**Background**

We service lifts, pumps and heating plant, and build much of our own field equipment. Our technicians lift heavy parts from the floor and lean over open machines for hours, and back strain is our main cause of lost days. We want a wearable back-support exoskeleton for lifting, built and repaired by us, at 40 a year.

**Goals**

- Take 15 N m at each hip at the bottom of a lift from the floor, where the trunk folds about 115 degrees towards the thigh, and help the wearer up again.
- For leaning work, begin to support within the first 15 degrees at the hip.
- For lifting work, leave the first 35 degrees free, so that walking is not hindered.
- For sitting, squatting and ladders, leave the hip free from 10 degrees back to 100 forward.
- Let the wearer change between these with one gloved hand at each hip, without tools.
- Warn the wearer of a harmful posture, noticeably in a noisy plant room, for an 8-hour shift.

**Constraints**

- Fits over work clothes: pelvis up to 370 mm wide and 240 mm deep, waist 900 to 1,100 mm round, thigh up to 155 mm across, about 550 mm from hip to top of shoulder. One size will do for the first year.
- No wider than 480 mm at the hips, also while a setting is being changed, to pass between machines.
- No more than 4 kg.
- Duty: 200 lifts a shift for five years, about 220,000 lifts.
- Any electrical supply must be the 10.8 V, 2 Ah tool packs that our vans carry.
- The padding against the back must come off for washing.
- Cost aim: 2,500 euros each in parts and labour, with any tooling paid off over one year's output.

## Design

**What a stoop does to the frame**

The support has to press on the front of the thigh, the small of the back and the shoulders. With the thigh contact 265 mm below the hip pivot, 15 N m means 15,000/265 = 57 N on each thigh. Balanced about the lumbar cushion, that asks 56.6 × 378/434 = 49 N at each shoulder.

Of the 115 degrees in a floor lift, 36 are free swing at the hip; the frame must yield through the other 79. The worst case is a wearer who lifts from the floor with the leaning setting still on. Then 105 degrees go into the frame, and I estimate 22 N m a side.

**Springs instead of motors**

Geared motors could give 15 N m, but I reckon on a kilogram for each, plus a larger battery. That takes half the mass limit and much of the cost aim. A spring cartridge at each hip with a stiff back frame is lighter, but a stiff frame cannot follow a rounding spine. So the frame itself is the spring: a sprung strut each side of the spine, hooked over the shoulder, and a sprung bow to each thigh. Stooping loads them and they help the wearer up. Electricity serves only the warning.

**Spreading 70 degrees over thin leaves**

I give the struts 70 degrees of the floor lift and the rods below them about 9. Posture sets the strut's curvature, so stress grows with thickness. Some 450 mm of strut turning 70 degrees has a mean radius of 368 mm, and a 1 mm leaf then sees 206,000 × 1/(2 × 368) = 280 MPa. The moment is highest low down, so I estimate 580 MPa at most, and 780 MPa in the worst case. Polished, shot-peened spring steel should last at 860 MPa.

One strip as stiff as seven such leaves would be ∛7 = 1.9 mm thick and carry 1.9 times the stress at the clamp, which fails. Each strut is therefore a greased pack of seven leaves, 20 mm wide at the foot. They narrow and drop off as the moment falls. A nylon clip at each helper's tip keeps the pack together.

**Getting round the pelvis**

The obvious place for the pivot is beside the hip joint. The joint with its shield and a pulled knob is about 80 mm thick; outside a 370 mm pelvis that makes 530 mm, over the limit. I put the pivot behind the pelvis's widest part, 9 mm ahead of the cushion's face. The width falls to 427 mm with both knobs pulled. The price is a pivot about 110 mm behind the middle of the pelvis, so the bow slides on the thigh as the hip bends.

An 8 mm spring-steel elbow rod leads from each strut's clamp out to the joint. Below the clamp it carries 57 N × 389 mm = 22 N m, or 440 MPa, and about 640 MPa in the worst case. A 7 mm rod would reach 950 MPa there. Its end is pressed flat and lies in a groove in the joint's fork under two M5 screws.

**A bow that leaves the inner thigh open**

The bow runs down behind the thigh and round its outside to the front, so nothing closes between the legs. It bends in several planes, which suits round rod. At the socket 57 N acts on a 231 mm arm: 13.2 N m, or 390 MPa in 7 mm rod and about 570 MPa at worst. A 6 mm rod would reach 900 MPa. The last bend, of 92 mm radius, leaves 155 mm inside the sleeve.

**One pin, three settings**

A toothed clutch would hold both ways and fight the wearer on rising. I use a sprung 6 mm pin in a stepped arc slot, at 25 mm radius in the joint's tongue. Fully in, it meets the end of the deep part at 10 degrees; drawn 4 mm, the end of the shallow part at 36; drawn 8.5 mm, it is clear. It bears on one end only.

The pin takes 15,000/25 = 600 N. In the lifting setting this acts 7.3 mm from its guide and bends it to about 210 MPa. A floor lift with the leaning setting on is worse: 22,000/25 = 880 N gives 310 MPa, or some 560 at the pin's 0.5 mm fillet, against a yield of about 1,300 for hardened 420 stainless. A pull and a turn of the knob change the setting, and wells of three depths hold it.

The tongue turns on an 8 mm shoulder screw in two acetal bushes, at about 600/(8 × 7.6) = 10 MPa. A dowel in a second slot ends the swing at 15 degrees back and 120 forward. The cheek is round below, so the gap to the passing thigh guard stays at 1.1 mm.

**Sleeves, leads and the warning**

Bought corrugated conduit covers the springs, and bonded nylon spacers centre it. Four sensor boards, at the shoulders and bow tips, connect by four-core leads to a box on the lumbar plate. The leads lie in open notches, so they can be changed with their plugs on. A loop behind each hip gives slack for the full swing, with a tie at each end. A vibration motor is felt where a buzzer might not be heard. The tool pack plugs into a bought USB adapter.

**Forty a year, without moulds**

There are 26 printed nylon shapes. Even at 3,000 euros a mould, tooling would add 1,950 euros a unit in the first year, so they are laser-sintered. That also makes the snap tongues and lead notches cheap.

Leaves are laser-cut with their sideways curves in the blank, then rolled, polished, hardened, peened and coated with black zinc flake. Rods are bent from annealed stock before hardening. Fork, cheek, tongue and clamp are milled from 7075, with the fork's and cheek's seats each cut in one set-up. The lumbar plate is laser-cut 4 mm 6061.

**Assembly and service**

Joints, struts, elbows and bows are built on the bench. The elbows go onto the plate, then struts, hips, guards and bows. Each lead is laid before the sleeve or guard that closes it. Box, battery, cushion and buckles come last. The strut clamp opens with two screws, and the cushion pulls off its hook-and-loop tape.

**Check against the brief**

- **Support, 15 N m:** estimated at 14.7 to 15.8; to be tested. A lifting setting that began at 40 degrees would bend the frame through only 75, for 14 to 15 N m; the start at 36 makes it 79, and the low estimate 14 × 79/75 = 14.7 N m. To bring even that to 15, the frame must be about 2% stiffer; the thinner leaves named below would make it 3%: 14 × 79/75 × 1.03 = 15.2 N m. That is only 1% over, so the moment must be measured before release, and the helper leaves lengthened if it falls short.
- **Leaning and lifting settings:** met, at 10 and 36 degrees; the first 35 stay free for walking.
- **Free hip:** missed as drawn. The joint itself swings from 15 degrees back to 120 forward, but as the hip bends towards 90 degrees, the thigh guard and bow swing inside the outline of a full-size pelvis. Sitting and squatting are also to be tested on people. The joint must stand further out, as the guard rides on its tongue, and the bow must be re-bent, so that both pass outside the hip up to 100 degrees; path and stress are to be worked out. The guard comes up to 11 mm inside the outline, so I reckon on moving each joint 20 mm, which widens the frame to 427 + 2 × 20 = 467 mm.
- **One gloved hand:** to be tested.
- **Warning for a shift:** 21.6 Wh at no more than 1.5 W gives 14 hours before converter losses; to be tested, as is whether it is felt.
- **Fit:** the belt adjusts from about 850 to 1,200 mm; thigh and back length match as drawn. An elliptical pelvis of full size clears the shields by about 5 mm. Fit on people is to be tested.
- **Width:** met as drawn, 427 mm at most against 480; about 467 mm with the joints moved out, to be checked again once the bow is re-bent.
- **Mass:** met on paper. My budget is 2.85 kg, and the pieces as drawn come to about 3.2 kg; ten thinner leaves to a strut add about 0.2 kg, which makes 3.4 of the 4 kg allowed.
- **Life:** estimated leaf stresses stay under 860 MPa; the rods, at up to 640, must be polished and peened too for that limit to hold; to be tested.
- **Supply and washing:** the pack drawn is your 10.8 V, 2 Ah size, but adapters differ by make, so please tell me yours. The cushion pulls off; the shoulder pads, which also touch the upper back, come off only after the pods. They must be slit and closed with hook-and-loop tape.
- **Cost:** not costed; parts and hours are to be priced before release. Unpowered joints, sintered nylon, bought conduit and the existing battery packs serve it.

The weak spots are mine to own. With the leaning setting left on for floor lifts, the leaves' margin is only 1.1, and there is no load limiter. The leaves must be 0.9 mm, ten to a strut for at least the same stiffness (10 × 0.9³ = 7.3), with longer clamp screws: the worst case falls to 780 × 0.9 = 700 MPa, a margin of 1.2. The pack grows by 2 mm to 9.5, and at √(20² + 9.5²) = 22.1 mm across its corners only just enters the 23 mm sleeve, so its room beside the lead is to be checked, and where the three added leaves end is to be worked out. Clamp screws of the next length, 25 mm, would go 10 mm into the clamp's 14 and meet the plate's screws, which come 6 mm from the front, so the cap must seat them higher. A strut must then last 220,000 such lifts on a rig. A leaf is (20/1)² = 400 times stiffer sideways than forwards, and at 0.9 mm (20/0.9)² = 494 times, so side bending relies on the hooks slipping on the clothing. Width and back length do not adjust. The elbow conduit sits at its least radius of 45 mm, and the joints have no seals: the rig, run with dust, must show whether they need a wider curve and felt rings.

The model that follows doesn't yet have the thinner leaves, the joints further out, the re-bent bow or the slit shoulder pads. Please build no units from it until it has all four.

design.py (build123d, millimetres) builds the pieces and their assembly, and ends with product, the parts list, where each made piece names the folder of its shop programs. Its other words: bodies: what moves as one, the first standing still; joins: how the copies of a body hold; joints: a tree, each at 0 in the pose drawn; stops: copies that meet at the end of a range; couples: gears, screws, belts and cables; springs: their two ends; cables: drawn only; order: each copy with the way it comes from, and how far; show: about six seconds of the product at work; stands: false if it is held, hung or bolted down; mounted: what a wall, door or bench holds; slings: cloth or cord fast to two bodies; bends: pressed aside as the other moves; yearly: how many are made in a year; spec: the ratings, loads, sizes and flows of such a product; drives: what moves each axis. Part 1 of 3:

FILE: design.py
"""Passive back-support exoskeleton: two sprung back struts, two lockable hip joints, two sprung thigh bows, and a posture warning.

x is the wearer's right, y forward, z up; y = 0 is the rear face of the lumbar plate. Handed pieces are drawn for the right side.
"""

from functools import cache
from itertools import pairwise
from math import acos, atan2, copysign, cos, degrees, radians, sin, sqrt

from build123d import *


# ---------------------------------------------------------------- sizes

# Struts and cores
HIP_X, HIP_Y, HIP_Z = 153, 25, 289  # the fork's inner face, and the pivot, which stands behind the widest part of the pelvis
STRUT_X, STRUT_Y, CLAMP_Z = 85, -17, HIP_Z + 166
LEAF_W, LEAF_TIP_W, LEAF_T, LEAF_TAPER = 20, 13, 1, (1, 7)  # the leaves narrow between these two legs of their route
LEAF_ENDS = {"Second leaf": 611, "Third leaf": 335, "Fourth leaf": 290, "Fifth leaf": 240, "Sixth leaf": 190, "Seventh leaf": 145}  # they lie in front of the main leaf
SPEAR_W = 8  # the shortest leaf narrows to this, so that it takes no more than its share at the clamp
LEAF_PITCH = LEAF_T + 0.05  # with its coat and a film of grease
STACK_T = LEAF_T + len(LEAF_ENDS) * LEAF_PITCH
LEAF_AT = [(layer - 2.5) * LEAF_PITCH for layer in range(len(LEAF_ENDS) + 1)]  # ahead of the sleeve's centre line
LEAF_LEAN, LEAF_FOOT = 15, 6.5
LEAF_HOLES, TIP_HOLES, TIP_HOLE = (8, 23), (6, 20), 3.4
ELBOW_D, BOW_D = 8, 7
FLAT_L, FLAT_T, FLAT_W, FLAT_RUN = 40, 0.4 * ELBOW_D, 1.96 * ELBOW_D, 1.2 * ELBOW_D
FLAT_HOLES, CORE_HOLE, CROSS_HOLE, GROOVE_W, GROOVE_H = (8, 32), 5.3, 3.2, 16, 1.2  # the fork's groove keys the flat
# A bend is (straight before it, side that it goes to, angle, radius)
BACK_BENDS = [(37, 180, 7, 100), (10, -90, 18, 250), (12, 0, 22, 200), (10, -90, 20, 100), (17, 0, 32, 150), (10, -90, 9, 80), (57, 0, 128, 50), (10, -90, 28, 60)]
BACK_TIP = 43
THIGH_BENDS = [(34, -115, 58, 35), (13, -32, 40, 200), (23.5, -89, 75, 40), (50, -175, 119, 92)]  # the last takes a thigh 155 across
THIGH_TIP = 40
ELBOW_Z, ELBOW_HEADING, ELBOW_R, KNUCKLE_R = HIP_Z + 25, -8, 28, 18
SWEEP_R, CURL_HEADING = 45, 10  # the elbow's sleeve takes wider curves than its rod: none under the conduit's least radius
ELBOW_TOP, CROSS_PIN_AT = CLAMP_Z - 4, 6

# Sleeves: corrugated conduit of sizes 23 and 29 (outside, bore), and foam tube
CONDUIT_23, CONDUIT_29 = (28.5, 23), (34.5, 29)
RIB_PITCH, RIB_DEPTH, RIB_CREST, RIB_FLANK = 4, 2.1, 1.5, 0.4
SLEEVE_GAP = 4  # room to bend above the clamp
PAD_D, PAD_BORE, PAD_FROM, PAD_L = 50, 28, 278, 290

# Spacers and clips are barrels that span three ribs or more, so that the conduit slides over them
SPACER_D, ELBOW_SPACER_D, SPACER_L, SPACER_LEAD_IN, SPACER_WALL, NOTCH_W = 22.4, 27.8, 12, 1, 1.6, 3.5
SPACER_GAP, SPACER_LAND, SPACER_FLARE = 0.2, 6, 0.6  # the glue line, and a bore that flares to pass the bends
HOOK_SPACERS, THIGH_SPACERS = (465, 535), (40, 76, 190, 300, 400, 490)
SHOE_L, SHOE_TIP, SHOE_FLOOR, SHOE_HOLE, SHOE_HOLE_AT = 16, 6, 1.2, 4, 10  # a leaf's tip lies SHOE_TIP past the middle of its clip
SNAP_W, SNAP_L, SNAP_SLIT, BARB_D, BARB_H = 4, 13, 0.8, 3.6, 0.7
LEAD_D, LEAF_LEAD, LEAF_LEAD_SIDE, ROD_LEAD = 2.5, 9.5, 140, 7.5
THIGH_LEAD_SIDES, ELBOW_LEAD_SIDES, HIP_LOOP = (90, 150), (180, 360), 96  # the loop behind the hip is the slack for its whole swing

# Strut clamp, its cap, and the collar at the top of the elbow
CLAMP_W, CLAMP_L, CLAMP_ROUND, CLAMP_CAP_T, CLAMP_CAP_SEAT, CLAMP_HEAD_ROOM = 28, 32, 10, 10.5, 5, 10
SHANK_W, SHANK_H, SHANK_L, SHANK_FILLET = 14, 17, 42, 6.5
BOND_GAP = 0.15  # for retaining compound, which also keeps a rod from fretting in its socket
SOCKET_D, SOCKET_L, CROSS_PIN_D, CROSS_PIN_L, CROSS_PIN_SEAT = ELBOW_D + BOND_GAP, 40, 3, 16, 2.98
LEDGE_FROM, LEDGE_TO, LEDGE_H, LEAF_PLAY, SEAT_H, SEAT_ROUND = 7, 17, STACK_T, 0.4, 14, 3
LINER_L, LINER_T = 34, 0.5
CAP_AT = SEAT_H + LINER_T + STACK_T
CLAMP_H = CAP_AT + CLAMP_CAP_T
CROSS_PIN_X = ELBOW_TOP - CLAMP_Z - CROSS_PIN_AT
COLLAR_Z, COLLAR_H, COLLAR_SCREW, COLLAR_SEAT, COLLAR_NOTCH = ELBOW_Z + SWEEP_R, 12, 7.5, 26, 10.8
COLLAR_SPIGOT = 6

# Hip joint
FORK_T, TONGUE_T, THRUST, CHEEK_T = 8, 8, 1, 6
CHEEK_AT = FORK_T + TONGUE_T + 2 * THRUST
HIP_BACK, HIP_FORWARD = 15, 120
HIP_LEAN, HIP_LIFT = 10, 36  # where the support begins, with the lock set for leaning and for lifting
BACK_FLEX, BACK_EXTEND, BACK_HINGE, BOW_FLEX, BOW_HINGE = 90, 35, 68, 20, 34
SUPPORT, THIGH_CONTACT, SHOULDER_CONTACT = 15, 520, 540  # N m a side, and where along the cores the body presses
DISC_R, CROWN_R, CHEEK_R, LOCK_R = 32, 33, 36, 25
LOCK_SLOT, LOCK_STEP, STOP_D, STOP_L, STOP_SLOT, STOP_SEAT = 6.3, 4, 6, 22, 6.6, 5.97
TAIL_ANGLE, TAIL_W, TAIL_H, TAIL_COVERED, TAIL_END = 50, 16, 14, CHEEK_R + 1, 68
NECK_FROM, NECK_R, NECK_BLEND = 34.5, 5, 12  # the neck thickens and widens in these radii
BOW_FROM, BOW_SOCKET_D, BOW_SOCKET_L, TAIL_SCREW = 40, BOW_D + BOND_GAP, 29, 6
THIGH_GUARD_END, THIGH_GUARD_ROUND, RIDGE_H, TAIL_SCREW_SEAT, TAIL_LEAD, LEAD_NOTCH = TAIL_END - BOW_FROM, 3, 3.5, 12.5, 9.8, 6  # along and across the bow, from its end
CROWN_REAR, CROWN_TOP, CORNER_R = -CHEEK_R, 45, 6.5
CROWN_EDGE = [(CROWN_REAR, 20), (CROWN_REAR, 38), (-29, CROWN_TOP), (12, CROWN_TOP), (20, 37)]
FORK_EDGE = [(20, -7), (13, -14), (-13, -14), (-20, -7)]
CROWN_SCREWS, SHIELD_SCREWS = [(-19, 36), (6, 39)], [(-15, -3), (15, -3)]
GUARD_SCREW = (31, 11.5)  # above the pivot, and out from the fork's inner face
PIVOT_D, PIVOT_SHOULDER, PIVOT_THREAD, PIVOT_SINK = 8, 20, 11, 2  # ISO 7379 shoulder screw
PIVOT_BORE, PIVOT_HEAD_ROOM, STOP_SLIP, CROWN_HOLE, GUARD_TAP = PIVOT_D + 0.02, 14, STOP_D + 0.05, 4.3, 7.5
BUSH_D, BUSH_L, BUSH_FLANGE_D = 10, 3.8, 24
BUSH_BORE, BUSH_SEAT, BUSH_FLANGE_T = PIVOT_D + 0.15, BUSH_D + 0.09, THRUST - 0.15  # the press takes 0.09 off the bore

# The pale guards are cut to three outlines each: from behind, from the side and from above
GUARD_SPLIT, GUARD_WALL, GUARD_SINK, SHIELD_SEAT, SHIELD_WALL, GUARD_OUT = 8, 4, 1.5, 5, 2, CHEEK_AT + CHEEK_T
GUARD_BEHIND = [(-25, 0), (25, 0), (25, 40), (18, 57), (13, 57), (-5, 48), (-15, 42), (-25, 28)]
GUARD_WINDOW = [(8, 0), (8, 14), (15, 26), (21, 16), (21, 0)]
GUARD_SIDE = [(-70, 0), (24, 0), (24, 40), (6, 58), (-32, 58), (-44, 48), (-70, 38)]
GUARD_ABOVE = [(7, CROWN_REAR - GUARD_WALL), (GUARD_OUT - 2, CROWN_REAR - GUARD_WALL), (GUARD_OUT, CROWN_REAR - 2), (GUARD_OUT, 16), (14, 24), (-12, 24)]
SHIELD_BEHIND = [(-2, -35), (10, -35), (10, 10), (-20, 10), (-19, 3)]
SHIELD_SEAM = [(-19, -1), (-1, 4)]
SHIELD_HALF = [(9, -34), (24, -25), (34, -8), (34, GUARD_SPLIT - 0.5)]
SHIELD_ABOVE = [(-21, -35), (10, -35), (10, 35), (-3, 35), (-10, 20)]

# Hip lock, a sprung pin with three settings, measured out from the cheek's outer face
LOCK_THREAD, LOCK_PITCH, LOCK_END, RELIEF_D, RELIEF_W = 14, 1, -5.8, 12.6, 1.5
LOCK_HEX, LOCK_HEX_H, BARREL_D, LOCK_HEAD, LOCK_FLOOR = 17, 3, 13, 18.5, 16.5
PISTON_BORE, SPRING_BORE, PIN_BORE, PIN_PLAY = 10, 9, 6, 0.05
PIN_D, PISTON_D, PISTON_FROM, PISTON_TO = PIN_BORE - PIN_PLAY, PISTON_BORE - PIN_PLAY, -5.5, -2.5
PIN_TIP, PIN_TOP, PIN_CHAMFER, PIN_FILLET, PIN_FLATS, PIN_TAP = -14.5, 22, 0.5, 0.5, 5, 8
SPRING_D, SPRING_WIRE, SPRING_COILS, SPRING_FREE, SPRING_L = 8.4, 0.7, 5, 23.5, LOCK_FLOOR - PISTON_TO
LOCK_TURN, LOCK_STROKE = 45, 11.5
LOCK_LIFTS = (0, LOCK_STEP, 8.5)  # leaning, lifting and free, a turn of LOCK_TURN apart
INDEX_D, INDEX_L, INDEX_R, INDEX_SEAT = 5, 24, 13, 4.97
INDEX_TOP = INDEX_L - CHEEK_T
KNOB_T, KNOB_FROM, KNOB_TOP, KNOB_FACET = 28, 4, 25, 3
KNOB_OUTLINE = [(21, KNOB_FROM), (24, 18), (4, KNOB_TOP), (-4, KNOB_TOP), (-18, 10), (-18, KNOB_FROM)]

# Sensors and their housings
SENSOR_L, SENSOR_W, SENSOR_T, SENSOR_PORT_H = 18, 14, 1, 1.5
POD_W, POD_TOP, POD_END, POD_FLOOR, POD_RIM, POD_WALL = 30, 28, 26, 8.5, 8, 2
POD_SENSOR, POD_SQUEEZE, LUG_AT, LUG_D = (-2, 4.5, 14), 0.4, (4, 21, 4), 6
BOW_CAP_L, BOW_CAP_NOSE, BOW_SCREW, BOW_SCREW_SEAT, BOW_SCREW_L = 28, 10, 10, 13, 16
CARRIER_FROM, CARRIER_TO, BOW_SENSOR = -35, 3, (5.5, 0, -8)

# Belt and chest strap
STRAP_T, STRAP_W, BELT_W, BELT_BELOW, BELT_RISE, LAY_GAP, EYE_PLAY = 1.5, 25, 40, 0.5, 33, 0.7, 0.1
BELT_LAP, CHEST_LAP = 50, 38  # each loop is sewn shut over this length
STITCH_T, STITCH_W, STITCH_LINE, BAR_TACK, STITCH_MARGIN = 0.5, 20, 1, 3, 3
KINK_R, EYE_ANGLE = 2 * STRAP_T, 40
BELT_HEADING, BELT_RUN, FLANK_R, FLANK_L, BELLY_R = 64, 100, 70, 20, 80
BAR_D, LIP_D, BUCKLE_BAR, BUCKLE_W, BUCKLE_T, CHEST_RUN = 4, 3, 27, 33, 11, 47
FREE_END, FREE_TIP, KEEPER_L = 30, 5, 12  # the straps' free ends

# Lumbar plate, box and battery
PLATE_T, PLATE_HALF, PLATE_BOTTOM, EAR_W, CUSHION_T = 4, 99, COLLAR_Z + 0.5, 25, 10
CUSHION_TAPE_X, CUSHION_TAPE_L, TAPE_T = 62, 80, 2
BOX_X, BOX_Z, BOX_W, BOX_H, BOX_DEEP, BOX_WALL, BOX_FLOOR, BOX_R, LID_T = -21, HIP_Z + 113, 76, 110, 30, 2.5, 2, 3, 3
LID_SCREWS = [(-30, 49), (30, -49)]
LID_BOSS, LID_LIP, LID_PLAY = (12, 10), 2, 0.6
BUTTON_X, JACK_X, PANEL_DEEP = -15, 21, 17
BUTTON_L, JACK_L, USB_PLUG_L, DC_PLUG_L = 18, 13, 28, 26
BOARD_W, BOARD_H, BOARD_T, BOARD_Y, BOARD_UP = 52, 70, 1.6, -7, 5.5
BOARD_HOLES = [(x, y) for x in (-22, 22) for y in (-31, 31)]
PORT_Y, PORT_UP, GROMMET_D, GROMMET_LIP, TIE_W = {"thigh": 20, "shoulder": -20}, 2.1, 8.5, 1, 2.5  # a grommet's hole passes the lead's plug
MOTOR_D, MOTOR_L, MOTOR_AT = 7, 25, (6, 38, 5.8)
BOX_PEGS = [(0, BOARD_Y + y) for y in (-20, 20)]
PACK_X, PACK_Y, PACK_Z = 43, -40, BOX_Z - 27  # the pack's release tabs stand clear behind box and strut
HOLDER_W, HOLDER_D, HOLDER_H, HOLDER_R, HOLDER_RIBS, HOLDER_RIB_PITCH = 44, 42, 82, 11, 7, 8
CLIP_W, CLIP_T, CLIP_BAR, BAR_FROM, BAR_TO = 20, 2, 3, 30, 58  # the holder's belt clip, and the bar that it hangs on
BRACKET_W, BRACKET_BASE, BRACKET_SCREWS, BRACKET_PEGS = 40, 4, (20, 66), (32, 52)
PACK_FOOT, PACK_BASE, LATCH_Z = 22, 6, 10
TAB_X, TAB_Y, TAB_W, TAB_T, TAB_ROOT, TAB_BARB, TAB_PLAY = 18, -5, 8, 1.6, -18, 0.8, 0.2
STEM_H, STEM_R, CELL_D, CELL_L, CELL_FROM, CELLS = 57, 10.6, 18.4, 65, -12, [(-9.3, 8), (9.3, 8), (0, -8.1)]
CONNECTORS = {"right thigh": (70.5, -33.5, BOX_Z - 4), "right shoulder": (78, -35.5, BOX_Z + 3), "left thigh": (-71.5, -33.5, BOX_Z - 2), "left shoulder": (-63.5, -33.5, BOX_Z + 11)}
CONNECTOR_L = 13
SOCKETS, SOCKET_H, SOCKET_PITCH, WIRE_D, WIRE_BRIDGE = {"J1": (13, 28), "J2": (-11, 28), "J3": (3, 28)}, 4.2, 1.25, 1, 22

M3_HOLE, M3_SINK, M5_HOLE, INSERT_HOLE, PEG_D, PEG_L, PEG_HOLE = 3.4, 6.8, 5.5, 4, 3.5, 2.5, 4
PRINT_PLAY = 0.3  # a side, between a printed piece and what it fits
LEAD_IN = 0.3  # the chamfer of bores, pins and rod ends
LOW = (Align.CENTER, Align.CENTER, Align.MIN)
HIGH = (Align.CENTER, Align.CENTER, Align.MAX)
REARWARD, FORWARD, UP, DOWN = [0, -1, 0], [0, 1, 0], [0, 0, 1], [0, 0, -1]

# ---------------------------------------------------------------- centre lines and places


class Route:
    """The centre line of bent stock. It starts at the origin along z; side 0 bends toward x, side 90 toward y."""

    def __init__(self, bends, last):
        self.bends, self.last, self.legs, self.length = bends, last, [], 0
        frame = Location()
        for feed, side, angle, radius in [*bends, (last, 0, 0, 0)]:
            for length, r in ((feed, 0), (radians(angle) * radius, radius)):
                if length:
                    self.legs.append((self.length, length, frame, side, r))
                    frame, self.length = self.step(frame, length, side, r), self.length + length

    @staticmethod
    def step(frame, length, side, radius):
        if not radius:
            return frame * Pos(0, 0, length)
        return frame * Rot(Z=side) * Pos(radius, 0, 0) * Rot(Y=degrees(length / radius)) * Pos(-radius, 0, 0) * Rot(Z=-side)

    def at(self, s):
        start, _, frame, side, radius = [leg for leg in self.legs if leg[0] <= max(s, 0)][-1]
        return self.step(frame, s - start, side, radius)

    def wire(self, start, end):
        edges = []
        for s, length, _, _, radius in self.legs:
            a, b = max(s, start), min(s + length, end)
            if b - a > 1e-6:
                p, m, q = (self.at(t).position for t in (a, (a + b) / 2, b))
                edges.append(Edge.make_three_point_arc(p, m, q) if radius else Edge.make_line(p, q))
        return Wire(edges)

    def bend_axis(self, leg):
        _, _, frame, side, radius = leg
        centre = Plane(frame * Rot(Z=side) * Pos(radius, 0, 0))
        return Axis(centre.origin, centre.y_dir)


def frame(origin, z_dir, x_dir):
    return Plane(origin, x_dir=x_dir, z_dir=z_dir).location


def left(place):
    """Where the left-hand twin of a piece stands."""
    plane, flip = Plane(place), lambda v: Vector(-v.X, v.Y, v.Z)
    return frame(flip(plane.origin), flip(plane.z_dir), flip(plane.x_dir))


def both(*places):
    return [*places, *map(left, places)]


def handed(part):
    return mirror(part, about=Plane.XZ)


def polar(radius, angle):
    return radius * cos(radians(angle)), radius * sin(radians(angle))


def eye(radius, angle, gap):
    """A strap's turn round a bar and back onto itself: its radius on the centre line, the straight that closes it, and how far from the bar it has closed."""
    turn, kink = radius + EYE_PLAY + STRAP_T / 2, KINK_R
    close = (2 * turn - STRAP_T - gap - (turn + kink) * (1 - cos(radians(angle)))) / sin(radians(angle))
    return turn, close, (turn + kink) * sin(radians(angle)) + close * cos(radians(angle))


def leaf_width(s, layer=0):
    start, end = (BACK.legs[n][0] for n in LEAF_TAPER)
    end, tip = (LEAF_LENGTHS[layer], SPEAR_W) if layer == len(LEAF_ENDS) else (end, LEAF_TIP_W)
    return LEAF_W + (tip - LEAF_W) * min(max((s - start) / (end - start), 0), 1)


def thigh_lead(s):
    """The side of the bow on which its lead lies."""
    start, end = THIGH_LEAD_SIDES
    return start + (end - start) * min(max((s - THIGH_SPACERS[2]) / (THIGH_SPACERS[-1] - THIGH_SPACERS[2]), 0), 1)


BACK = Route(BACK_BENDS, BACK_TIP)
LEAF_LENGTHS = [BACK.length, *LEAF_ENDS.values()]
THIGH = Route(THIGH_BENDS, THIGH_TIP)
ELBOW_RUN = (HIP_X + GROOVE_H - ELBOW_D / 2 - STRUT_X - KNUCKLE_R * (1 - sin(radians(ELBOW_HEADING)))) / cos(radians(ELBOW_HEADING)) - ELBOW_R
KNUCKLE_Y = STRUT_Y + polar(ELBOW_R + ELBOW_RUN, ELBOW_HEADING)[1] + polar(KNUCKLE_R, ELBOW_HEADING)[0]
ELBOW = Route([(ELBOW_TOP - ELBOW_Z - ELBOW_R, 0, 90, ELBOW_R), (ELBOW_RUN, -90, 90 - ELBOW_HEADING, KNUCKLE_R)], HIP_Y + FLAT_L / 2 - KNUCKLE_Y)
SWEEP = Route([(ELBOW_TOP - COLLAR_Z, 0, 90, SWEEP_R), (0, -90, CURL_HEADING - ELBOW_HEADING, SWEEP_R)], 1)
SWEEP_FROM, SWEEP_TO = SWEEP.legs[1][0], SWEEP.legs[3][0]
LUMBAR_SPACER, ELBOW_SPACER = SWEEP_FROM - COLLAR_H - 8, ELBOW.legs[3][0] - SPACER_LAND / 2

AT_BACK = frame((STRUT_X, -SEAT_H - LINER_T - LEAF_T / 2 - LEAF_AT[-1], CLAMP_Z + LEAF_FOOT), (-sin(radians(LEAF_LEAN)), 0, cos(radians(LEAF_LEAN))), (0, 1, 0))
AT_POD = AT_BACK * BACK.at(BACK.length) * Pos(LEAF_AT[0], 0, 0)
AT_CLIPS = {name: AT_BACK * BACK.at(end - SHOE_TIP) for name, end in LEAF_ENDS.items()}
AT_HOOK_SPACERS = [AT_BACK * BACK.at(s) for s in HOOK_SPACERS]
AT_ELBOW = frame((STRUT_X, STRUT_Y, ELBOW_TOP), (0, 0, -1), (*polar(1, ELBOW_HEADING), 0))
AT_CLAMP = frame((STRUT_X, 0, CLAMP_Z), (0, -1, 0), (0, 0, 1))
ON_LEAF = Pos(LEAF_FOOT, 0, 0) * Rot(Z=LEAF_LEAN)
AT_CLAMP_CAP = AT_CLAMP * ON_LEAF * Pos(0, 0, CAP_AT)
AT_COLLAR = frame((STRUT_X, 0, COLLAR_Z), (0, -1, 0), (0, 0, 1))
AT_HIP = frame((HIP_X, HIP_Y, HIP_Z), (1, 0, 0), (0, 1, 0))
AT_LOCK = AT_HIP * Pos(0, -LOCK_R, CHEEK_AT + CHEEK_T) * Rot(Z=90)
AT_TONGUE = AT_HIP * Rot(Z=-90 - TAIL_ANGLE) * Pos(0, 0, (FORK_T + CHEEK_AT - TAIL_H) / 2)
AT_THIGH = AT_TONGUE * frame((BOW_FROM, 0, TAIL_H / 2), (1, 0, 0), (0, 0, 1))
AT_BOW_CAP = AT_THIGH * THIGH.at(THIGH.length) * Rot(Z=THIGH_LEAD_SIDES[1])
AT_BOX = frame((BOX_X, 0, BOX_Z), (0, -1, 0), (1, 0, 0))
AT_BOARD = AT_BOX * Pos(0, BOARD_Y, BOARD_UP)
AT_BUTTON, AT_JACK = (AT_BOX * Pos(x, BOX_H / 2, PANEL_DEEP) * Rot(X=-90) for x in (BUTTON_X, JACK_X))
AT_PACK = Pos(PACK_X, PACK_Y, PACK_Z)
AT_PLATE = frame((0, PLATE_T, BOX_Z), (0, -1, 0), (1, 0, 0))
IN_POD = frame(POD_SENSOR, (-1, 0, 0), (0, 0, 1))
IN_BOW_CAP = frame(BOW_SENSOR, (1, 0, 0), (0, 0, 1))
GROMMETS = [(way * (BOX_W - BOX_WALL) / 2, BOARD_Y + y, BOARD_UP + BOARD_T + PORT_UP) for way in (1, -1) for y in PORT_Y.values()]
TIES = [(copysign(BOX_W / 2 - BOX_WALL - GROMMET_LIP - TIE_W / 2, x), y, z) for x, y, z in GROMMETS]
TIE_BEHIND = (SPACER_L + TIE_W) / 2 + 0.2
LOOP_TIES = [AT_ELBOW * ELBOW.at(ELBOW_SPACER - TIE_BEHIND) * Rot(Z=ELBOW_LEAD_SIDES[1]) * Pos(ROD_LEAD, 0, 0) * Rot(Z=90),  # each end of the hip's loop is held behind a spacer
             AT_THIGH * THIGH.at(THIGH_SPACERS[1] + TIE_BEHIND) * Rot(Z=THIGH_LEAD_SIDES[0]) * Pos(ROD_LEAD, 0, 0) * Rot(Z=90)]
COLLAR_PEG = (COLLAR_H / 2, -7)

# Each half of the belt: lap, loop round the strut, flank, front, turn round the buckle's bar, and the free end, which lets it out from 850 to 1200 round
LOOP_R, LOOP_CLOSE, BELT_LAP_FROM = eye(CONDUIT_23[0] / 2, BELT_HEADING, STITCH_T)
EYE_R, EYE_CLOSE, LIP_FROM = eye(BAR_D / 2, EYE_ANGLE, LAY_GAP)
LAY = STRAP_T + LAY_GAP
BELT_LEAVES = Vector(STRUT_X, STRUT_Y, CLAMP_Z - BELT_BELOW) + Vector(*polar(LOOP_R, BELT_HEADING - 90))
FLANK_X = BELT_LEAVES.X + polar(BELT_RUN, BELT_HEADING)[0] + FLANK_R * (1 - sin(radians(BELT_HEADING)))
BELT_FRONT = FLANK_X - BELLY_R - BUCKLE_BAR
BELT = Route([(BELT_LAP, 180, BELT_HEADING, KINK_R), (LOOP_CLOSE, 0, 180 + BELT_HEADING, LOOP_R), (BELT_RUN, 0, 90 - BELT_HEADING, FLANK_R), (FLANK_L, 0, 90, BELLY_R),
              (BELT_FRONT, 180, 180 + EYE_ANGLE, EYE_R), (EYE_CLOSE, 0, EYE_ANGLE, KINK_R), (BELT_FRONT - LIP_FROM, 180, 90, BELLY_R + LAY), (FLANK_L, 180, 90 - BELT_HEADING, FLANK_R + LAY)], FREE_TIP)
AT_BELT = frame(BELT_LEAVES, (*polar(1, BELT_HEADING), 0), (*polar(1, BELT_HEADING + 90), 0)) * BELT.legs[4][2].inverse()
BELT_CLIMB = (BELT_RISE + BELT_W - STRAP_W) / BELT_RUN  # of its lower edge, which the lap follows
BELT_TAIL = [(BELT_CLIMB * run - BELT_W, BELT_CLIMB * max(run - BELT_LAP_FROM, 0)) for run in (BELT_LAP_FROM + BELT_LAP, BELT_LAP_FROM, BELT_LAP_FROM, 0, 0)]
BELT_EDGES = BELT_TAIL + [(BELT_RISE - STRAP_W, BELT_RISE)] * (len(BELT.legs) - 4)
AT_BELT_STITCHES = AT_BELT * BELT.legs[4][2] * Pos((STRAP_T + STITCH_T) / 2, sum(BELT_TAIL[0] + BELT_TAIL[1]) / 4, BELT_LAP_FROM + BELT_LAP / 2) * Rot(X=-degrees(atan2(BELT_CLIMB, 1)))
AT_KEEPER = AT_BELT * BELT.legs[6][2] * Pos(-LAY / 2, BELT_RISE - STRAP_W / 2, FLANK_L / 2)
AT_BELT_BUCKLE = frame((0, (AT_BELT * BELT.legs[9][2]).position.Y + EYE_R, BELT_LEAVES.Z + BELT_RISE - STRAP_W / 2), (0, -1, 0), (1, 0, 0))

# Each half of the chest strap: lap, loop on the pod's lug, run, turn round the buckle's bar, free end
LUG_R, LUG_CLOSE, CHEST_LAP_FROM = eye(LUG_D / 2, EYE_ANGLE, STITCH_T)
LUG = (AT_POD * Pos(LUG_AT)).position
CHEST_HEADING = 169
CHEST_LEAVES = LUG + Vector(*polar(LUG_R, CHEST_HEADING - 90))
CHEST_REST = CHEST_LEAVES.X + polar(CHEST_RUN, CHEST_HEADING)[0] - BELLY_R * sin(radians(CHEST_HEADING)) - BUCKLE_BAR
CHEST = Route([(CHEST_LAP, 180, EYE_ANGLE, KINK_R), (LUG_CLOSE, 0, 180 + EYE_ANGLE, LUG_R), (CHEST_RUN, 0, 180 - CHEST_HEADING, BELLY_R),
               (CHEST_REST, 180, 180 + EYE_ANGLE, EYE_R), (EYE_CLOSE, 0, EYE_ANGLE, KINK_R)], FREE_END)
AT_CHEST = frame(CHEST_LEAVES, (*polar(1, CHEST_HEADING), 0), (*polar(1, CHEST_HEADING + 90), 0)) * CHEST.legs[4][2].inverse()
CHEST_EDGES = [(-STRAP_W / 2, STRAP_W / 2)] * (len(CHEST.legs) + 1)
AT_CHEST_STITCHES = AT_CHEST * CHEST.legs[4][2] * Pos((STRAP_T + STITCH_T) / 2, 0, CHEST_LAP_FROM + CHEST_LAP / 2)
AT_CHEST_BUCKLE = frame((0, (AT_CHEST * CHEST.legs[7][2]).position.Y + EYE_R, LUG.Z), (0, -1, 0), (1, 0, 0))

# ---------------------------------------------------------------- cores, sleeves and straps


def round_sweep(route, d, start, end):
    with BuildPart() as body:
        with BuildSketch(Plane(route.at(start))):
            Circle(d / 2)
        sweep(path=route.wire(start, end))
    return body.part


def hammered_end():
    """A rod's end pressed flat toward +x, from z = 0 to where it is round again, with its two screw holes."""
    with BuildPart() as end:
        with BuildSketch(Plane.XY.offset(FLAT_L)):
            with Locations(((ELBOW_D - FLAT_T) / 2, 0)):
                Rectangle(FLAT_T, FLAT_W)
        with BuildSketch(Plane.XY.offset(FLAT_L + FLAT_RUN)):
            with Locations(Rot(Z=45)):
                Circle(ELBOW_D / 2)
        loft()
        extrude(end.faces().sort_by(Axis.Z)[0], amount=FLAT_L)
        with Locations(*[(0, 0, z) for z in FLAT_HOLES]):
            Cylinder(CORE_HOLE / 2, 2 * ELBOW_D, rotation=(0, 90, 0), mode=Mode.SUBTRACT)
    return end.part


def leaf_holes(layer):
    """Place and size of each: the clamp's at the foot; at the tip, where there is no moment, the pod's or the clip's."""
    tip = [(SHOE_HOLE_AT, SHOE_HOLE)] if layer else [(s, TIP_HOLE) for s in TIP_HOLES]
    return [(s, M5_HOLE) for s in LEAF_HOLES] + [(LEAF_LENGTHS[layer] - s, d) for s, d in tip]


def back_leaf(layer):
    """One of a strut's seven leaves, greased between; layer 0 is the main leaf, at the rear. They narrow and drop off as the moment falls.
    Posture sets their strain, so they are thin: 530 MPa at the clamp and 580 at most in a lift from the floor, and 780 at the end of the back's range,
    where the peened steel lasts at 860."""
    end, forward = LEAF_LENGTHS[layer], Pos(LEAF_AT[layer], 0, 0)
    with BuildPart() as leaf:
        for number, leg in enumerate(leg for leg in BACK.legs if leg[0] < end):
            start, length, radius = leg[0], min(leg[1], end - leg[0]), leg[4]
            tapers = number in range(*LEAF_TAPER)
            for s in [start + length * k / 4 for k in range(5 if tapers else 1)]:
                with BuildSketch(Plane(BACK.at(s) * forward)):
                    Rectangle(LEAF_T, leaf_width(s, layer))
            if tapers:
                loft()
            elif radius:
                revolve(axis=BACK.bend_axis(leg), revolution_arc=degrees(length / radius))
            else:
                extrude(amount=length)
        for s, d in leaf_holes(layer):
            with Locations(BACK.at(s) * forward):
                Cylinder(d / 2, 2 * LEAF_T, rotation=(0, 90, 0), mode=Mode.SUBTRACT)
    return leaf.part


@cache
def make_back_spring_right():
    return back_leaf(0)


@cache
def make_second_leaf_right():
    return back_leaf(1)


@cache
def make_third_leaf_right():
    return back_leaf(2)


@cache
def make_fourth_leaf_right():
    return back_leaf(3)


@cache
def make_fifth_leaf_right():
    return back_leaf(4)


@cache
def make_sixth_leaf_right():
    return back_leaf(5)


@cache
def make_seventh_leaf_right():
    return back_leaf(6)


@cache
def make_elbow_rod_right():
    """Carries half as much again as the hip's moment where it leaves the clamp."""
    with BuildPart() as rod:
        add(round_sweep(ELBOW, ELBOW_D, 0, ELBOW.length - FLAT_L - FLAT_RUN))
        chamfer(rod.faces().sort_by(Axis.Z)[0].edges(), LEAD_IN)
        with Locations(ELBOW.at(ELBOW.length) * Rot(Z=90) * Rot(X=180)):
            add(hammered_end())
        with Locations(ELBOW.at(CROSS_PIN_AT) * Rot(Z=ELBOW_HEADING - 90)):
            Cylinder(CROSS_HOLE / 2, 2 * ELBOW_D, rotation=(0, 90, 0), mode=Mode.SUBTRACT)
    return rod.part


@cache
def make_thigh_spring_right():
    """Round from end to end; the cross holes lie where it carries no moment."""
    with BuildPart() as rod:
        add(round_sweep(THIGH, BOW_D, 0, THIGH.length))
        chamfer(rod.faces().filter_by(GeomType.PLANE).edges(), LEAD_IN)
        with Locations(THIGH.at(TAIL_SCREW), THIGH.at(THIGH.length - BOW_SCREW) * Rot(Z=THIGH_LEAD_SIDES[1])):
            Cylinder(CROSS_HOLE / 2, 2 * BOW_D, rotation=(0, 90, 0), mode=Mode.SUBTRACT)
    return rod.part


def conduit(route, size, start, end):
    """Corrugated conduit along a route, cut on a crest at both ends. The bore is drawn plain"""
    outside, bore = size
    ribs = round((end - start - RIB_CREST) / RIB_PITCH)
    pitch = (end - start - RIB_CREST) / ribs
    rib = [(0, 0), (RIB_CREST, 0), (RIB_CREST + RIB_FLANK, RIB_DEPTH), (pitch - RIB_FLANK, RIB_DEPTH)]
    stations = [(start + k * pitch + s, depth) for k in range(ribs + 1) for s, depth in rib][:-2]
    rings = [Wire.make_circle(outside / 2 - depth, Plane(route.at(s))) for s, depth in stations]
    with BuildPart() as sleeve:
        add(Solid.make_loft(rings, ruled=True), clean=False)
        add(round_sweep(route, bore, max(start - 1, 0), end + 1), clean=False, mode=Mode.SUBTRACT)
    return sleeve.part


@cache
def make_back_sleeve_right():
    return conduit(BACK, CONDUIT_23, CLAMP_L + SLEEVE_GAP, BACK.length - POD_TOP - 0.2)


def make_lumbar_sleeve():
    return conduit(SWEEP, CONDUIT_23, 0, SWEEP_FROM - COLLAR_H - 0.1)


@cache
def make_elbow_sleeve_right():
    return conduit(SWEEP, CONDUIT_29, SWEEP_FROM + 0.1, SWEEP_TO - 0.2)


@cache
def make_thigh_sleeve_right():
    return conduit(THIGH, CONDUIT_23, THIGH_GUARD_END + 0.1, THIGH.length - BOW_CAP_L - 0.1)


@cache
def make_shoulder_pad_right():
    with BuildPart() as pad:
        with BuildSketch(Plane(BACK.at(PAD_FROM))):
            Circle(PAD_D / 2)
            Circle(PAD_BORE / 2, mode=Mode.SUBTRACT)
        sweep(path=BACK.wire(PAD_FROM, PAD_FROM + PAD_L))
    return pad.part


def barrel(d, length):
    with BuildPart() as body:
        Cylinder(d / 2, length)
        chamfer(body.edges().filter_by(GeomType.CIRCLE), SPACER_LEAD_IN)
    return body.part


def leaf_barrel(length, floor):
    """Hollow in front of its floor; the lead slides in one of the two notches behind the leaves."""
    with BuildPart() as body:
        add(barrel(SPACER_D, length))
        with BuildSketch():
            Circle(SPACER_D / 2 - SPACER_WALL - SPACER_LEAD_IN / 2)
            with Locations((floor + SHOE_FLOOR, 0)):
                Rectangle(SPACER_D, SPACER_D, align=(Align.MAX, Align.CENTER), mode=Mode.SUBTRACT)
            with PolarLocations(LEAF_LEAD + SPACER_D / 2, 2, LEAF_LEAD_SIDE, 2 * (180 - LEAF_LEAD_SIDE), endpoint=True):
                SlotCenterToCenter(SPACER_D, NOTCH_W)
        extrude(amount=length / 2, both=True, mode=Mode.SUBTRACT)
    return body.part


def leaf_clip(layer):
    """A shoe on a helper's tip, which holds it to the longer leaves and centres the sleeve. It is pushed on from the side until the barb on its tongue
    snaps into the helper's hole; the tip butts on a shoulder, and the sleeve keeps the jaws shut"""
    rear, floor, foot = LEAF_AT[0] - LEAF_T / 2 - PRINT_PLAY, LEAF_AT[layer] + LEAF_T / 2 + PRINT_PLAY, LEAF_LENGTHS[layer] - SHOE_TIP - SHOE_L / 2
    crest, r = floor - PRINT_PLAY - BARB_H, BARB_D / 2
    with BuildPart() as barb:
        with BuildSketch():
            Polygon((floor, 0.3 - r), (floor, BARB_D), (crest, BARB_D), (crest, r / 3), align=None)
        extrude(amount=BARB_D, both=True)
        Cylinder(r, SPACER_D, rotation=(0, 90, 0), mode=Mode.INTERSECT)
    with BuildPart() as clip:
        add(leaf_barrel(SHOE_L, floor))
        for front, width, length in ((floor - LEAF_PITCH, leaf_width(foot), SHOE_L), (floor, leaf_width(foot, layer), SHOE_L / 2 + SHOE_TIP + PRINT_PLAY)):
            with Locations((rear, width / 2 + PRINT_PLAY, -SHOE_L / 2)):
                Box(front - rear, SPACER_D, length, align=(Align.MIN, Align.MAX, Align.MIN), mode=Mode.SUBTRACT)
        with Locations(*[(floor, way * (SNAP_W + SNAP_SLIT) / 2, -SHOE_L / 2) for way in (1, -1)]):
            Box(SHOE_FLOOR, SNAP_SLIT, SNAP_L, align=(Align.MIN, Align.CENTER, Align.MIN), mode=Mode.SUBTRACT)
        with Locations((0, 0, SHOE_TIP - SHOE_HOLE_AT)):
            add(barb.part)
    return clip.part


def make_second_leaf_clip():
    return leaf_clip(1)


def make_third_leaf_clip():
    return leaf_clip(2)


def make_fourth_leaf_clip():
    return leaf_clip(3)


def make_fifth_leaf_clip():
    return leaf_clip(4)


def make_sixth_leaf_clip():
    return leaf_clip(5)


def make_seventh_leaf_clip():
    return leaf_clip(6)


def make_hook_spacer():
    """Its slot is curved as the hook is; it is pushed on from the side, and bonded to the main leaf's dry rear face"""
    rear, floor, radius = LEAF_AT[0] - LEAF_T / 2 - SPACER_GAP, LEAF_AT[1] + LEAF_T / 2 + PRINT_PLAY, BACK_BENDS[-2][3]
    with BuildPart() as spacer:
        add(leaf_barrel(SPACER_L, floor + SPACER_FLARE))
        with BuildSketch():
            with Locations((rear, LEAF_TIP_W / 2 + PRINT_PLAY)):
                Rectangle(floor - rear, SPACER_D, align=(Align.MIN, Align.MAX))
        revolve(axis=Axis((radius, 0, 0), (0, 1, 0)), mode=Mode.SUBTRACT)
    return spacer.part


def rod_spacer(rod, outside):
    """Bonded on a rod, it centres the sleeve on four lobes; the lead lies in the notch"""
    bore, end, land = rod / 2 + SPACER_GAP, SPACER_L / 2, SPACER_LAND / 2
    with BuildPart() as spacer:
        add(barrel(outside, SPACER_L))
        add(turned([(0, -end), (bore + SPACER_FLARE, -end), (bore, -land), (bore, land), (bore + SPACER_FLARE, end), (0, end)]), mode=Mode.SUBTRACT)
        with BuildSketch():
            with Locations((ROD_LEAD + outside / 2, 0)):
                SlotCenterToCenter(outside, NOTCH_W)
            with PolarLocations(outside / 2, 3, 90, 270):
                Circle(outside / 2 - bore - SPACER_FLARE - SPACER_WALL)
        extrude(amount=end, both=True, mode=Mode.SUBTRACT)
    return spacer.part


def make_rod_spacer():
    return rod_spacer(BOW_D, SPACER_D)


def make_lumbar_spacer():
    return rod_spacer(ELBOW_D, SPACER_D)


def make_elbow_spacer():
    return rod_spacer(ELBOW_D, ELBOW_SPACER_D)


def strap(route, edges):
    """Cloth along a route; edges gives its lower and upper edge at the start of each leg, and at the end."""
    with BuildPart() as band:
        for leg, near, far in zip(route.legs, edges, edges[1:]):
            _, length, start, _, radius = leg
            if radius:
                with BuildSketch(Plane(start)):
                    with Locations((0, near[0])):
                        Rectangle(STRAP_T, near[1] - near[0], align=(Align.CENTER, Align.MIN))
                revolve(axis=route.bend_axis(leg), revolution_arc=degrees(length / radius))
            else:
                with BuildSketch(Plane(start * Plane.ZY.location)):
                    Polygon((0, near[0]), (length, far[0]), (length, far[1]), (0, near[1]), align=None)
                extrude(amount=STRAP_T / 2, both=True)
    return band.part


@cache
def make_belt_right():
    return strap(BELT, BELT_EDGES)


def make_chest_strap():
    return strap(CHEST, CHEST_EDGES)


def make_stitches(lap):
    """A box and cross through both layers of a lap, with a bar tack at the loop's throat, which takes the peel. Only the thread between the layers is drawn"""
    length = lap - 2 * STITCH_MARGIN
    with BuildPart() as stitches:
        with BuildSketch(Plane.YZ):
            Rectangle(STITCH_W, length)
            with Locations((0, (BAR_TACK - STITCH_LINE) / 2)):
                Rectangle(STITCH_W - 2 * STITCH_LINE, length - BAR_TACK - STITCH_LINE, mode=Mode.SUBTRACT)
            for way in (1, -1):
                Rectangle(STITCH_LINE, sqrt(STITCH_W**2 + length**2), rotation=way * degrees(atan2(STITCH_W, length)))
            Rectangle(STITCH_W, length, mode=Mode.INTERSECT)
        extrude(amount=STITCH_T / 2, both=True)
    return stitches.part


def make_cushion_tape():
    """A hook and a loop tape, closed on each other."""
    with BuildPart() as tape:
        Box(TAPE_T, STRAP_W, CUSHION_TAPE_L)
    return tape.part


def make_belt_keeper():
    with BuildPart() as keeper:
        with BuildSketch():
            inside = STRAP_T + LAY + 2 * EYE_PLAY, STRAP_W + 2 * EYE_PLAY
            RectangleRounded(inside[0] + 2, inside[1] + 2, 1)
            Rectangle(*inside, mode=Mode.SUBTRACT)
        extrude(amount=KEEPER_L / 2, both=True)
    return keeper.part


# ---------------------------------------------------------------- lumbar frame

EAR = [(p.X, p.Z - BOX_Z) for p in ((AT_BACK * Pos(0, v, u)).position for v, u in ((-EAR_W / 2, CLAMP_L - 1), (EAR_W / 2, CLAMP_L - 1), (EAR_W / 2, -4)))]
PLATE_CLAMP_SCREWS = [(p.position.X, p.position.Z - BOX_Z) for p in both(*[AT_BACK * Pos(0, 0, s) for s in LEAF_HOLES])]
PLATE_COLLAR_SCREWS = [(way * (STRUT_X - COLLAR_SCREW), COLLAR_Z + COLLAR_H / 2 - BOX_Z) for way in (1, -1)]
PLATE_BOX_SCREWS = [(BOX_X + x, BOARD_Y + y) for x, y in BOARD_HOLES]
PLATE_HOLDER_SCREWS = [(PACK_X, PACK_Z + z - BOX_Z) for z in BRACKET_SCREWS]
PLATE_TAPPED = PLATE_COLLAR_SCREWS + PLATE_BOX_SCREWS + PLATE_HOLDER_SCREWS
PLATE_PEGS = [*[(way * (STRUT_X - COLLAR_PEG[1]), COLLAR_Z + COLLAR_PEG[0] - BOX_Z) for way in (1, -1)],
              *[(PACK_X, PACK_Z + z - BOX_Z) for z in BRACKET_PEGS], *[(BOX_X + x, y) for x, y in BOX_PEGS]]


def plate_outline():
    half = [(PLATE_HALF, PLATE_BOTTOM - BOX_Z), (PLATE_HALF, CLAMP_Z - BOX_Z), *EAR]
    with BuildSketch() as outline:
        Polygon(*half, *[(-x, y) for x, y in reversed(half)], align=None)
        fillet(outline.vertices(), 3)
    return outline.sketch


def make_lumbar_plate():
    """Bridges the two struts, which fold it about the upright at every lift, and carries box and battery"""
    with BuildPart() as plate:
        extrude(plate_outline(), amount=PLATE_T, dir=(0, 0, 1))
        for holes, d in ((PLATE_CLAMP_SCREWS, M5_HOLE), (PLATE_TAPPED, 3), (PLATE_PEGS, PEG_HOLE)):
            with Locations(*holes):
                Cylinder(d / 2, PLATE_T, align=LOW, mode=Mode.SUBTRACT)
    return plate.part


def make_lumbar_cushion():
    """EVA foam; it hangs on two hook-and-loop tapes, and comes off for washing"""
    with BuildPart() as cushion:
        with BuildSketch():
            add(plate_outline())
            with Locations(*PLATE_CLAMP_SCREWS):
                Circle(10.5 / 2, mode=Mode.SUBTRACT)
        extrude(amount=CUSHION_T)
    return cushion.part


def clamp_outline():
    head = [tuple((ON_LEAF * Pos(u, v * CLAMP_W / 2)).position)[:2] for u, v in ((0, -1), (CLAMP_L, -1), (CLAMP_L, 1), (0, 1))]
    with BuildSketch() as outline:
        Polygon((-SHANK_L, -SHANK_W / 2), (0, -SHANK_W / 2), (0, -CLAMP_W / 2), *head, (0, CLAMP_W / 2), (0, SHANK_W / 2), (-SHANK_L, SHANK_W / 2), align=None)
        hollows = [Vector(p) for p in ((0, -SHANK_W / 2), (0, SHANK_W / 2), head[3])]
        fillet([v for v in outline.vertices() if Vector(v) in hollows], SHANK_FILLET)
    return outline.sketch


@cache
def make_strut_clamp_right():
    """x up, y inward, z to the rear. The head seats the leaves between two ledges, and is rounded where they leave it; the shank, inside the sleeve, takes the elbow rod.
    Two tapped holes take the cap's screws from behind and the plate's from in front."""
    with BuildPart() as clamp:
        extrude(clamp_outline(), amount=CLAMP_H)
        for z, align in ((-STRUT_Y + SHANK_H / 2, Align.MIN), (-STRUT_Y - SHANK_H / 2, Align.MAX)):
            with Locations((0, 0, z)):
                Box(2 * SHANK_L, 2 * CLAMP_W, CLAMP_H, align=(Align.MAX, Align.CENTER, align), mode=Mode.SUBTRACT)
        with Locations(ON_LEAF * Pos(-LEAF_PLAY, 0, SEAT_H)):
            Box(2 * CLAMP_L, 2 * CLAMP_W, CLAMP_H, align=(Align.MIN, Align.CENTER, Align.MIN), mode=Mode.SUBTRACT)
        fillet(clamp.edges().sort_by_distance((ON_LEAF * Pos(CLAMP_L, 0, SEAT_H)).position)[0], SEAT_ROUND)
        with Locations(*[ON_LEAF * Pos(LEDGE_FROM, way * (CLAMP_W + LEAF_W + LEAF_PLAY) / 4, SEAT_H) for way in (1, -1)]):
            Box(LEDGE_TO - LEDGE_FROM, (CLAMP_W - LEAF_W - LEAF_PLAY) / 2, LEDGE_H, align=(Align.MIN, Align.CENTER, Align.MIN))
        with BuildSketch(Plane.YZ.offset(-1)):
            with Locations((0, CLAMP_H - CLAMP_ROUND)):
                Rectangle(2 * CLAMP_W, 2 * CLAMP_ROUND, align=(Align.CENTER, Align.MIN))
                SlotOverall(CLAMP_W, 2 * CLAMP_ROUND, mode=Mode.SUBTRACT)
        extrude(amount=CLAMP_L, mode=Mode.SUBTRACT)
        with Locations(*[ON_LEAF * Pos(s, 0, 0) for s in LEAF_HOLES]):
            Cylinder(5 / 2, CLAMP_H, align=LOW, mode=Mode.SUBTRACT)
        with Locations(frame((-SHANK_L, 0, -STRUT_Y), (-1, 0, 0), (0, 0, 1))):
            CounterSinkHole(SOCKET_D / 2, SOCKET_D / 2 + LEAD_IN, SOCKET_L, 90)
        with Locations((CROSS_PIN_X, 0, 0)):
            Cylinder(CROSS_PIN_SEAT / 2, CLAMP_H, align=LOW, mode=Mode.SUBTRACT)
    return clamp.part


def make_seat_liner():
    """Keeps the front leaf from fretting on the clamp's seat"""
    with BuildPart() as liner:
        with BuildSketch():
            RectangleRounded(LINER_L, LEAF_W, 1, align=(Align.MIN, Align.CENTER))
            with Locations(*[(s, 0) for s in LEAF_HOLES]):
                Circle(M5_HOLE / 2, mode=Mode.SUBTRACT)
        extrude(amount=LINER_T)
    return liner.part


def make_clamp_cap():
    with BuildPart() as cap:
        Box(CLAMP_L, CLAMP_W, CLAMP_CAP_T, align=(Align.MIN, Align.CENTER, Align.MIN))
        fillet(cap.edges().filter_by(Axis.X).group_by(Axis.Z)[-1], CLAMP_ROUND)
        with Locations(*[(s, 0, CLAMP_CAP_T) for s in LEAF_HOLES]):
            CounterBoreHole(M5_HOLE / 2, CLAMP_HEAD_ROOM / 2, CLAMP_CAP_T - CLAMP_CAP_SEAT)
    return cap.part

@cache
def make_elbow_collar_right():
    """Holds the elbow rod to the plate between two sleeves, and centres the lower one on its spigot. Its slot opens outward; a notch toward the box lets the lead in."""
    spigot = ELBOW_SPACER_D / 2
    with BuildPart() as collar:
        with BuildSketch(Plane.XY.offset(-STRUT_Y)):
            Polygon((-COLLAR_SPIGOT, 0), (COLLAR_H, 0), (COLLAR_H, CONDUIT_23[0] / 2), (COLLAR_H - 3, CONDUIT_23[0] / 2 + 0.5), (2, -STRUT_Y - 0.2), (0, -STRUT_Y - 0.2),
                    (0, spigot), (SPACER_LEAD_IN - COLLAR_SPIGOT, spigot), (-COLLAR_SPIGOT, spigot - SPACER_LEAD_IN), align=None)
        revolve(axis=Axis((0, 0, -STRUT_Y), (1, 0, 0)))
        with Locations((0.5, 0, 0)):
            Box(COLLAR_H - 1, 24, 12, align=(Align.MIN, Align.CENTER, Align.MIN))
        with Locations(COLLAR_PEG):
            Cylinder(PEG_D / 2, PEG_L, align=HIGH)
        with BuildSketch(Plane.YZ):
            with Locations((-CLAMP_W / 2, -STRUT_Y)):
                SlotCenterToCenter(CLAMP_W, ELBOW_D + 2 * PRINT_PLAY)
            with Locations((COLLAR_NOTCH + CLAMP_W / 2, -STRUT_Y)):
                SlotOverall(CLAMP_W, NOTCH_W)
        extrude(amount=COLLAR_H, both=True, mode=Mode.SUBTRACT)
        with Locations((COLLAR_H / 2, COLLAR_SCREW, COLLAR_SEAT + 10)):
            CounterBoreHole(M3_HOLE / 2, 6.4 / 2, 10)
    return collar.part


# ---------------------------------------------------------------- hip joint: x forward, y up, z outward, origin on the pivot

STOP_AT, LOCK_AT = (0, LOCK_R), (0, -LOCK_R)
PIVOT_SEAT = PIVOT_SHOULDER + PIVOT_SINK - CHEEK_T - CHEEK_AT + FORK_T
ELBOW_SCREWS = [(FLAT_L / 2 - s, ELBOW_Z - HIP_Z) for s in FLAT_HOLES]
DISC_AT = (TAIL_H - TONGUE_T) / 2


def fork_outline():
    with BuildSketch() as outline:
        Polygon(*reversed(CROWN_EDGE + FORK_EDGE), align=None)
        fillet(outline.vertices(), CORNER_R)
    return outline.sketch


def crown_outline():
    with BuildSketch() as outline:
        add(fork_outline())
        Circle(CROWN_R, mode=Mode.SUBTRACT)
        fillet(outline.vertices().filter_by(lambda v: abs(Vector(v).length - CROWN_R) < 0.01), 2)
    return outline.sketch


def cheek_outline():
    """Round below, so that it covers the tongue's slots, and no gap closes as the thigh guard passes."""
    with BuildSketch() as outline:
        with BuildLine():
            corner = Vector(CROWN_EDGE[-1])
            front = polar(CHEEK_R, degrees(atan2(corner.Y, corner.X) - acos(CHEEK_R / corner.length)))
            FilletPolyline((CROWN_REAR, 0), *CROWN_EDGE[1:], front, radius=CORNER_R)
            ThreePointArc(front, (0, -CHEEK_R), (CROWN_REAR, 0))
        make_face()
    return outline.sketch


@cache
def make_hip_fork_right():
    with BuildPart() as fork:
        extrude(fork_outline(), amount=FORK_T)
        extrude(crown_outline(), amount=CHEEK_AT)
        with Locations((0, ELBOW_Z - HIP_Z)):
            Box(4 * CHEEK_R, GROOVE_W, GROOVE_H, align=LOW, mode=Mode.SUBTRACT)
        with Locations((0, 0, FORK_T)):
            Hole(6.4 / 2, FORK_T)
            CounterSinkHole(PIVOT_BORE / 2, PIVOT_BORE / 2 + LEAD_IN, PIVOT_SEAT, 90)
            with Locations(STOP_AT):
                CounterSinkHole(STOP_SEAT / 2, STOP_SEAT / 2 + LEAD_IN, FORK_T, 90)
        for holes, d in ((ELBOW_SCREWS, 5), (CROWN_SCREWS, 4), (SHIELD_SCREWS, 3)):
            with Locations(*holes):
                Cylinder(d / 2, CHEEK_AT, align=LOW, mode=Mode.SUBTRACT)
        with Locations(frame((CROWN_REAR, *GUARD_SCREW), (-1, 0, 0), (0, 0, 1))):
            Hole(3 / 2, GUARD_TAP)
            Hole(2.5 / 2, GUARD_TAP + 1.5)
    return fork.part


def index_at(hand):
    """The two knobs are alike, so the index pin stands behind the right one's axis and ahead of the left one's."""
    x, y = polar(INDEX_R, 90 + hand * LOCK_TURN)
    return x, y - LOCK_R


def hip_cheek(hand):
    with BuildPart() as cheek:
        extrude(cheek_outline(), amount=CHEEK_T, dir=(0, 0, 1))
        with Locations((0, 0, CHEEK_T)):
            Hole(PIVOT_HEAD_ROOM / 2, PIVOT_SINK)
            with Locations(index_at(hand)):
                CounterSinkHole(INDEX_SEAT / 2, INDEX_SEAT / 2 + LEAD_IN, CHEEK_T, 90)
        with Locations((0, 0, CHEEK_T - PIVOT_SINK)):
            CounterSinkHole(PIVOT_BORE / 2, PIVOT_BORE / 2 + LEAD_IN, CHEEK_T, 90)
        with Locations(Pos(STOP_AT) * Rot(X=180)):
            CounterSinkHole(STOP_SLIP / 2, STOP_SLIP / 2 + LEAD_IN, CHEEK_T, 90)
        for holes, d in ((CROWN_SCREWS, CROWN_HOLE), ([LOCK_AT], LOCK_THREAD)):
            with Locations(*holes):
                Cylinder(d / 2, CHEEK_T, align=LOW, mode=Mode.SUBTRACT)
    return cheek.part


def make_hip_cheek_right():
    return hip_cheek(1)


def tongue_outline():
    with BuildSketch() as outline:
        Circle(DISC_R)
        Rectangle(TAIL_END, TAIL_W, align=(Align.MIN, Align.CENTER))
        fillet(outline.vertices().filter_by(lambda v: 0 < v.X < DISC_R - 0.1), NECK_BLEND)
    return outline.sketch


def tongue_slot(upright, pin, width, back, forward):
    """As long as its pin travels, from where it stands with the wearer upright."""
    play = degrees((width - pin) / 2 / LOCK_R)
    with BuildSketch() as slot:
        SlotArc(Edge.make_circle(LOCK_R, start_angle=upright - forward + play, end_angle=upright + back - play), width)
    return slot.sketch


def stop_slot():
    return tongue_slot(TAIL_ANGLE + 180, STOP_D, STOP_SLOT, HIP_BACK, HIP_FORWARD)


def lock_slot(onset):
    return tongue_slot(TAIL_ANGLE, PIN_D, LOCK_SLOT, HIP_BACK + 2, onset)


@cache
def make_hip_tongue_right():
    """x along its tail, which is the thigh spring's socket. The dowel's slot ends the hip's swing. The lock's slot is stepped: the pin meets the end of its
    deep part early, or, drawn half out, the end of its shallow part late. It bears on one end only, so it never hinders the wearer in rising.
    The neck has 75 MPa at the rated support and 115 in the deepest stoop; it is masked from the hard anodising."""
    with BuildPart() as tongue:
        extrude(tongue_outline(), amount=TAIL_H)
        with BuildSketch(Plane.XZ):
            with Locations(*[(NECK_FROM + NECK_R, TAIL_H / 2 + way * (TONGUE_T + TAIL_H) / 2) for way in (1, -1)]):
                RectangleRounded(3 * DISC_R, TAIL_H, NECK_R, align=(Align.MAX, Align.CENTER))
        extrude(amount=2 * DISC_R, both=True, mode=Mode.SUBTRACT)
        for slot, floor in ((stop_slot(), 0), (lock_slot(HIP_LEAN), 0), (lock_slot(HIP_LIFT), DISC_AT + TONGUE_T - LOCK_STEP)):
            extrude(slot.moved(Pos(0, 0, floor)), amount=TAIL_H, dir=(0, 0, 1), mode=Mode.SUBTRACT)
        with Locations(Pos(0, 0, DISC_AT + TONGUE_T), Pos(0, 0, DISC_AT) * Rot(X=180)):
            CounterSinkHole(BUSH_D / 2, BUSH_D / 2 + LEAD_IN, TONGUE_T, 90)
        with Locations(Pos(TAIL_END, 0, TAIL_H / 2) * Rot(Y=90)):
            CounterSinkHole(BOW_SOCKET_D / 2, BOW_SOCKET_D / 2 + LEAD_IN, BOW_SOCKET_L, 90)
        with Locations((BOW_FROM + TAIL_SCREW, 0)):
            Cylinder(3 / 2, TAIL_H, align=LOW, mode=Mode.SUBTRACT)
    return tongue.part


def turned(profile):
    """A solid of revolution about z from (radius, z) points."""
    with BuildPart() as body:
        with BuildSketch(Plane.XZ):
            Polygon(*profile, align=None)
        revolve(axis=Axis.Z)
    return body.part


def make_pivot_bush():
    """Its flange is the tongue's thrust washer"""
    bore, seat = BUSH_BORE / 2, BUSH_SEAT / 2
    return turned([(bore, -BUSH_FLANGE_T), (BUSH_FLANGE_D / 2, -BUSH_FLANGE_T), (BUSH_FLANGE_D / 2, 0), (seat, 0), (seat, BUSH_L - LEAD_IN), (seat - LEAD_IN, BUSH_L), (bore, BUSH_L)])


def make_lock_body():
    """Guides the pin at its piston and at its top. The step in its bore ends the stroke before the spring is solid"""
    thread, relief, outside, step = LOCK_THREAD / 2, RELIEF_D / 2, BARREL_D / 2, PISTON_TO + LOCK_STROKE
    with BuildPart() as body:
        with BuildSketch():
            RegularPolygon(LOCK_HEX / 2, 6, major_radius=False)
        extrude(amount=LOCK_HEX_H)
        add(turned([(0, LOCK_END), (relief, LOCK_END), (thread, LOCK_END + thread - relief), (thread, -RELIEF_W), (relief, -RELIEF_W), (relief, 0), (outside, 0),
                    (outside, LOCK_HEAD - LEAD_IN), (outside - LEAD_IN, LOCK_HEAD), (0, LOCK_HEAD)]))
        with Locations(Pos(0, 0, LOCK_END) * Rot(X=180)):
            CounterSinkHole(PISTON_BORE / 2, PISTON_BORE / 2 + LEAD_IN, step - LOCK_END, 90)
            Hole(SPRING_BORE / 2, LOCK_FLOOR - LOCK_END)
            Hole(PIN_BORE / 2)
    return body.part
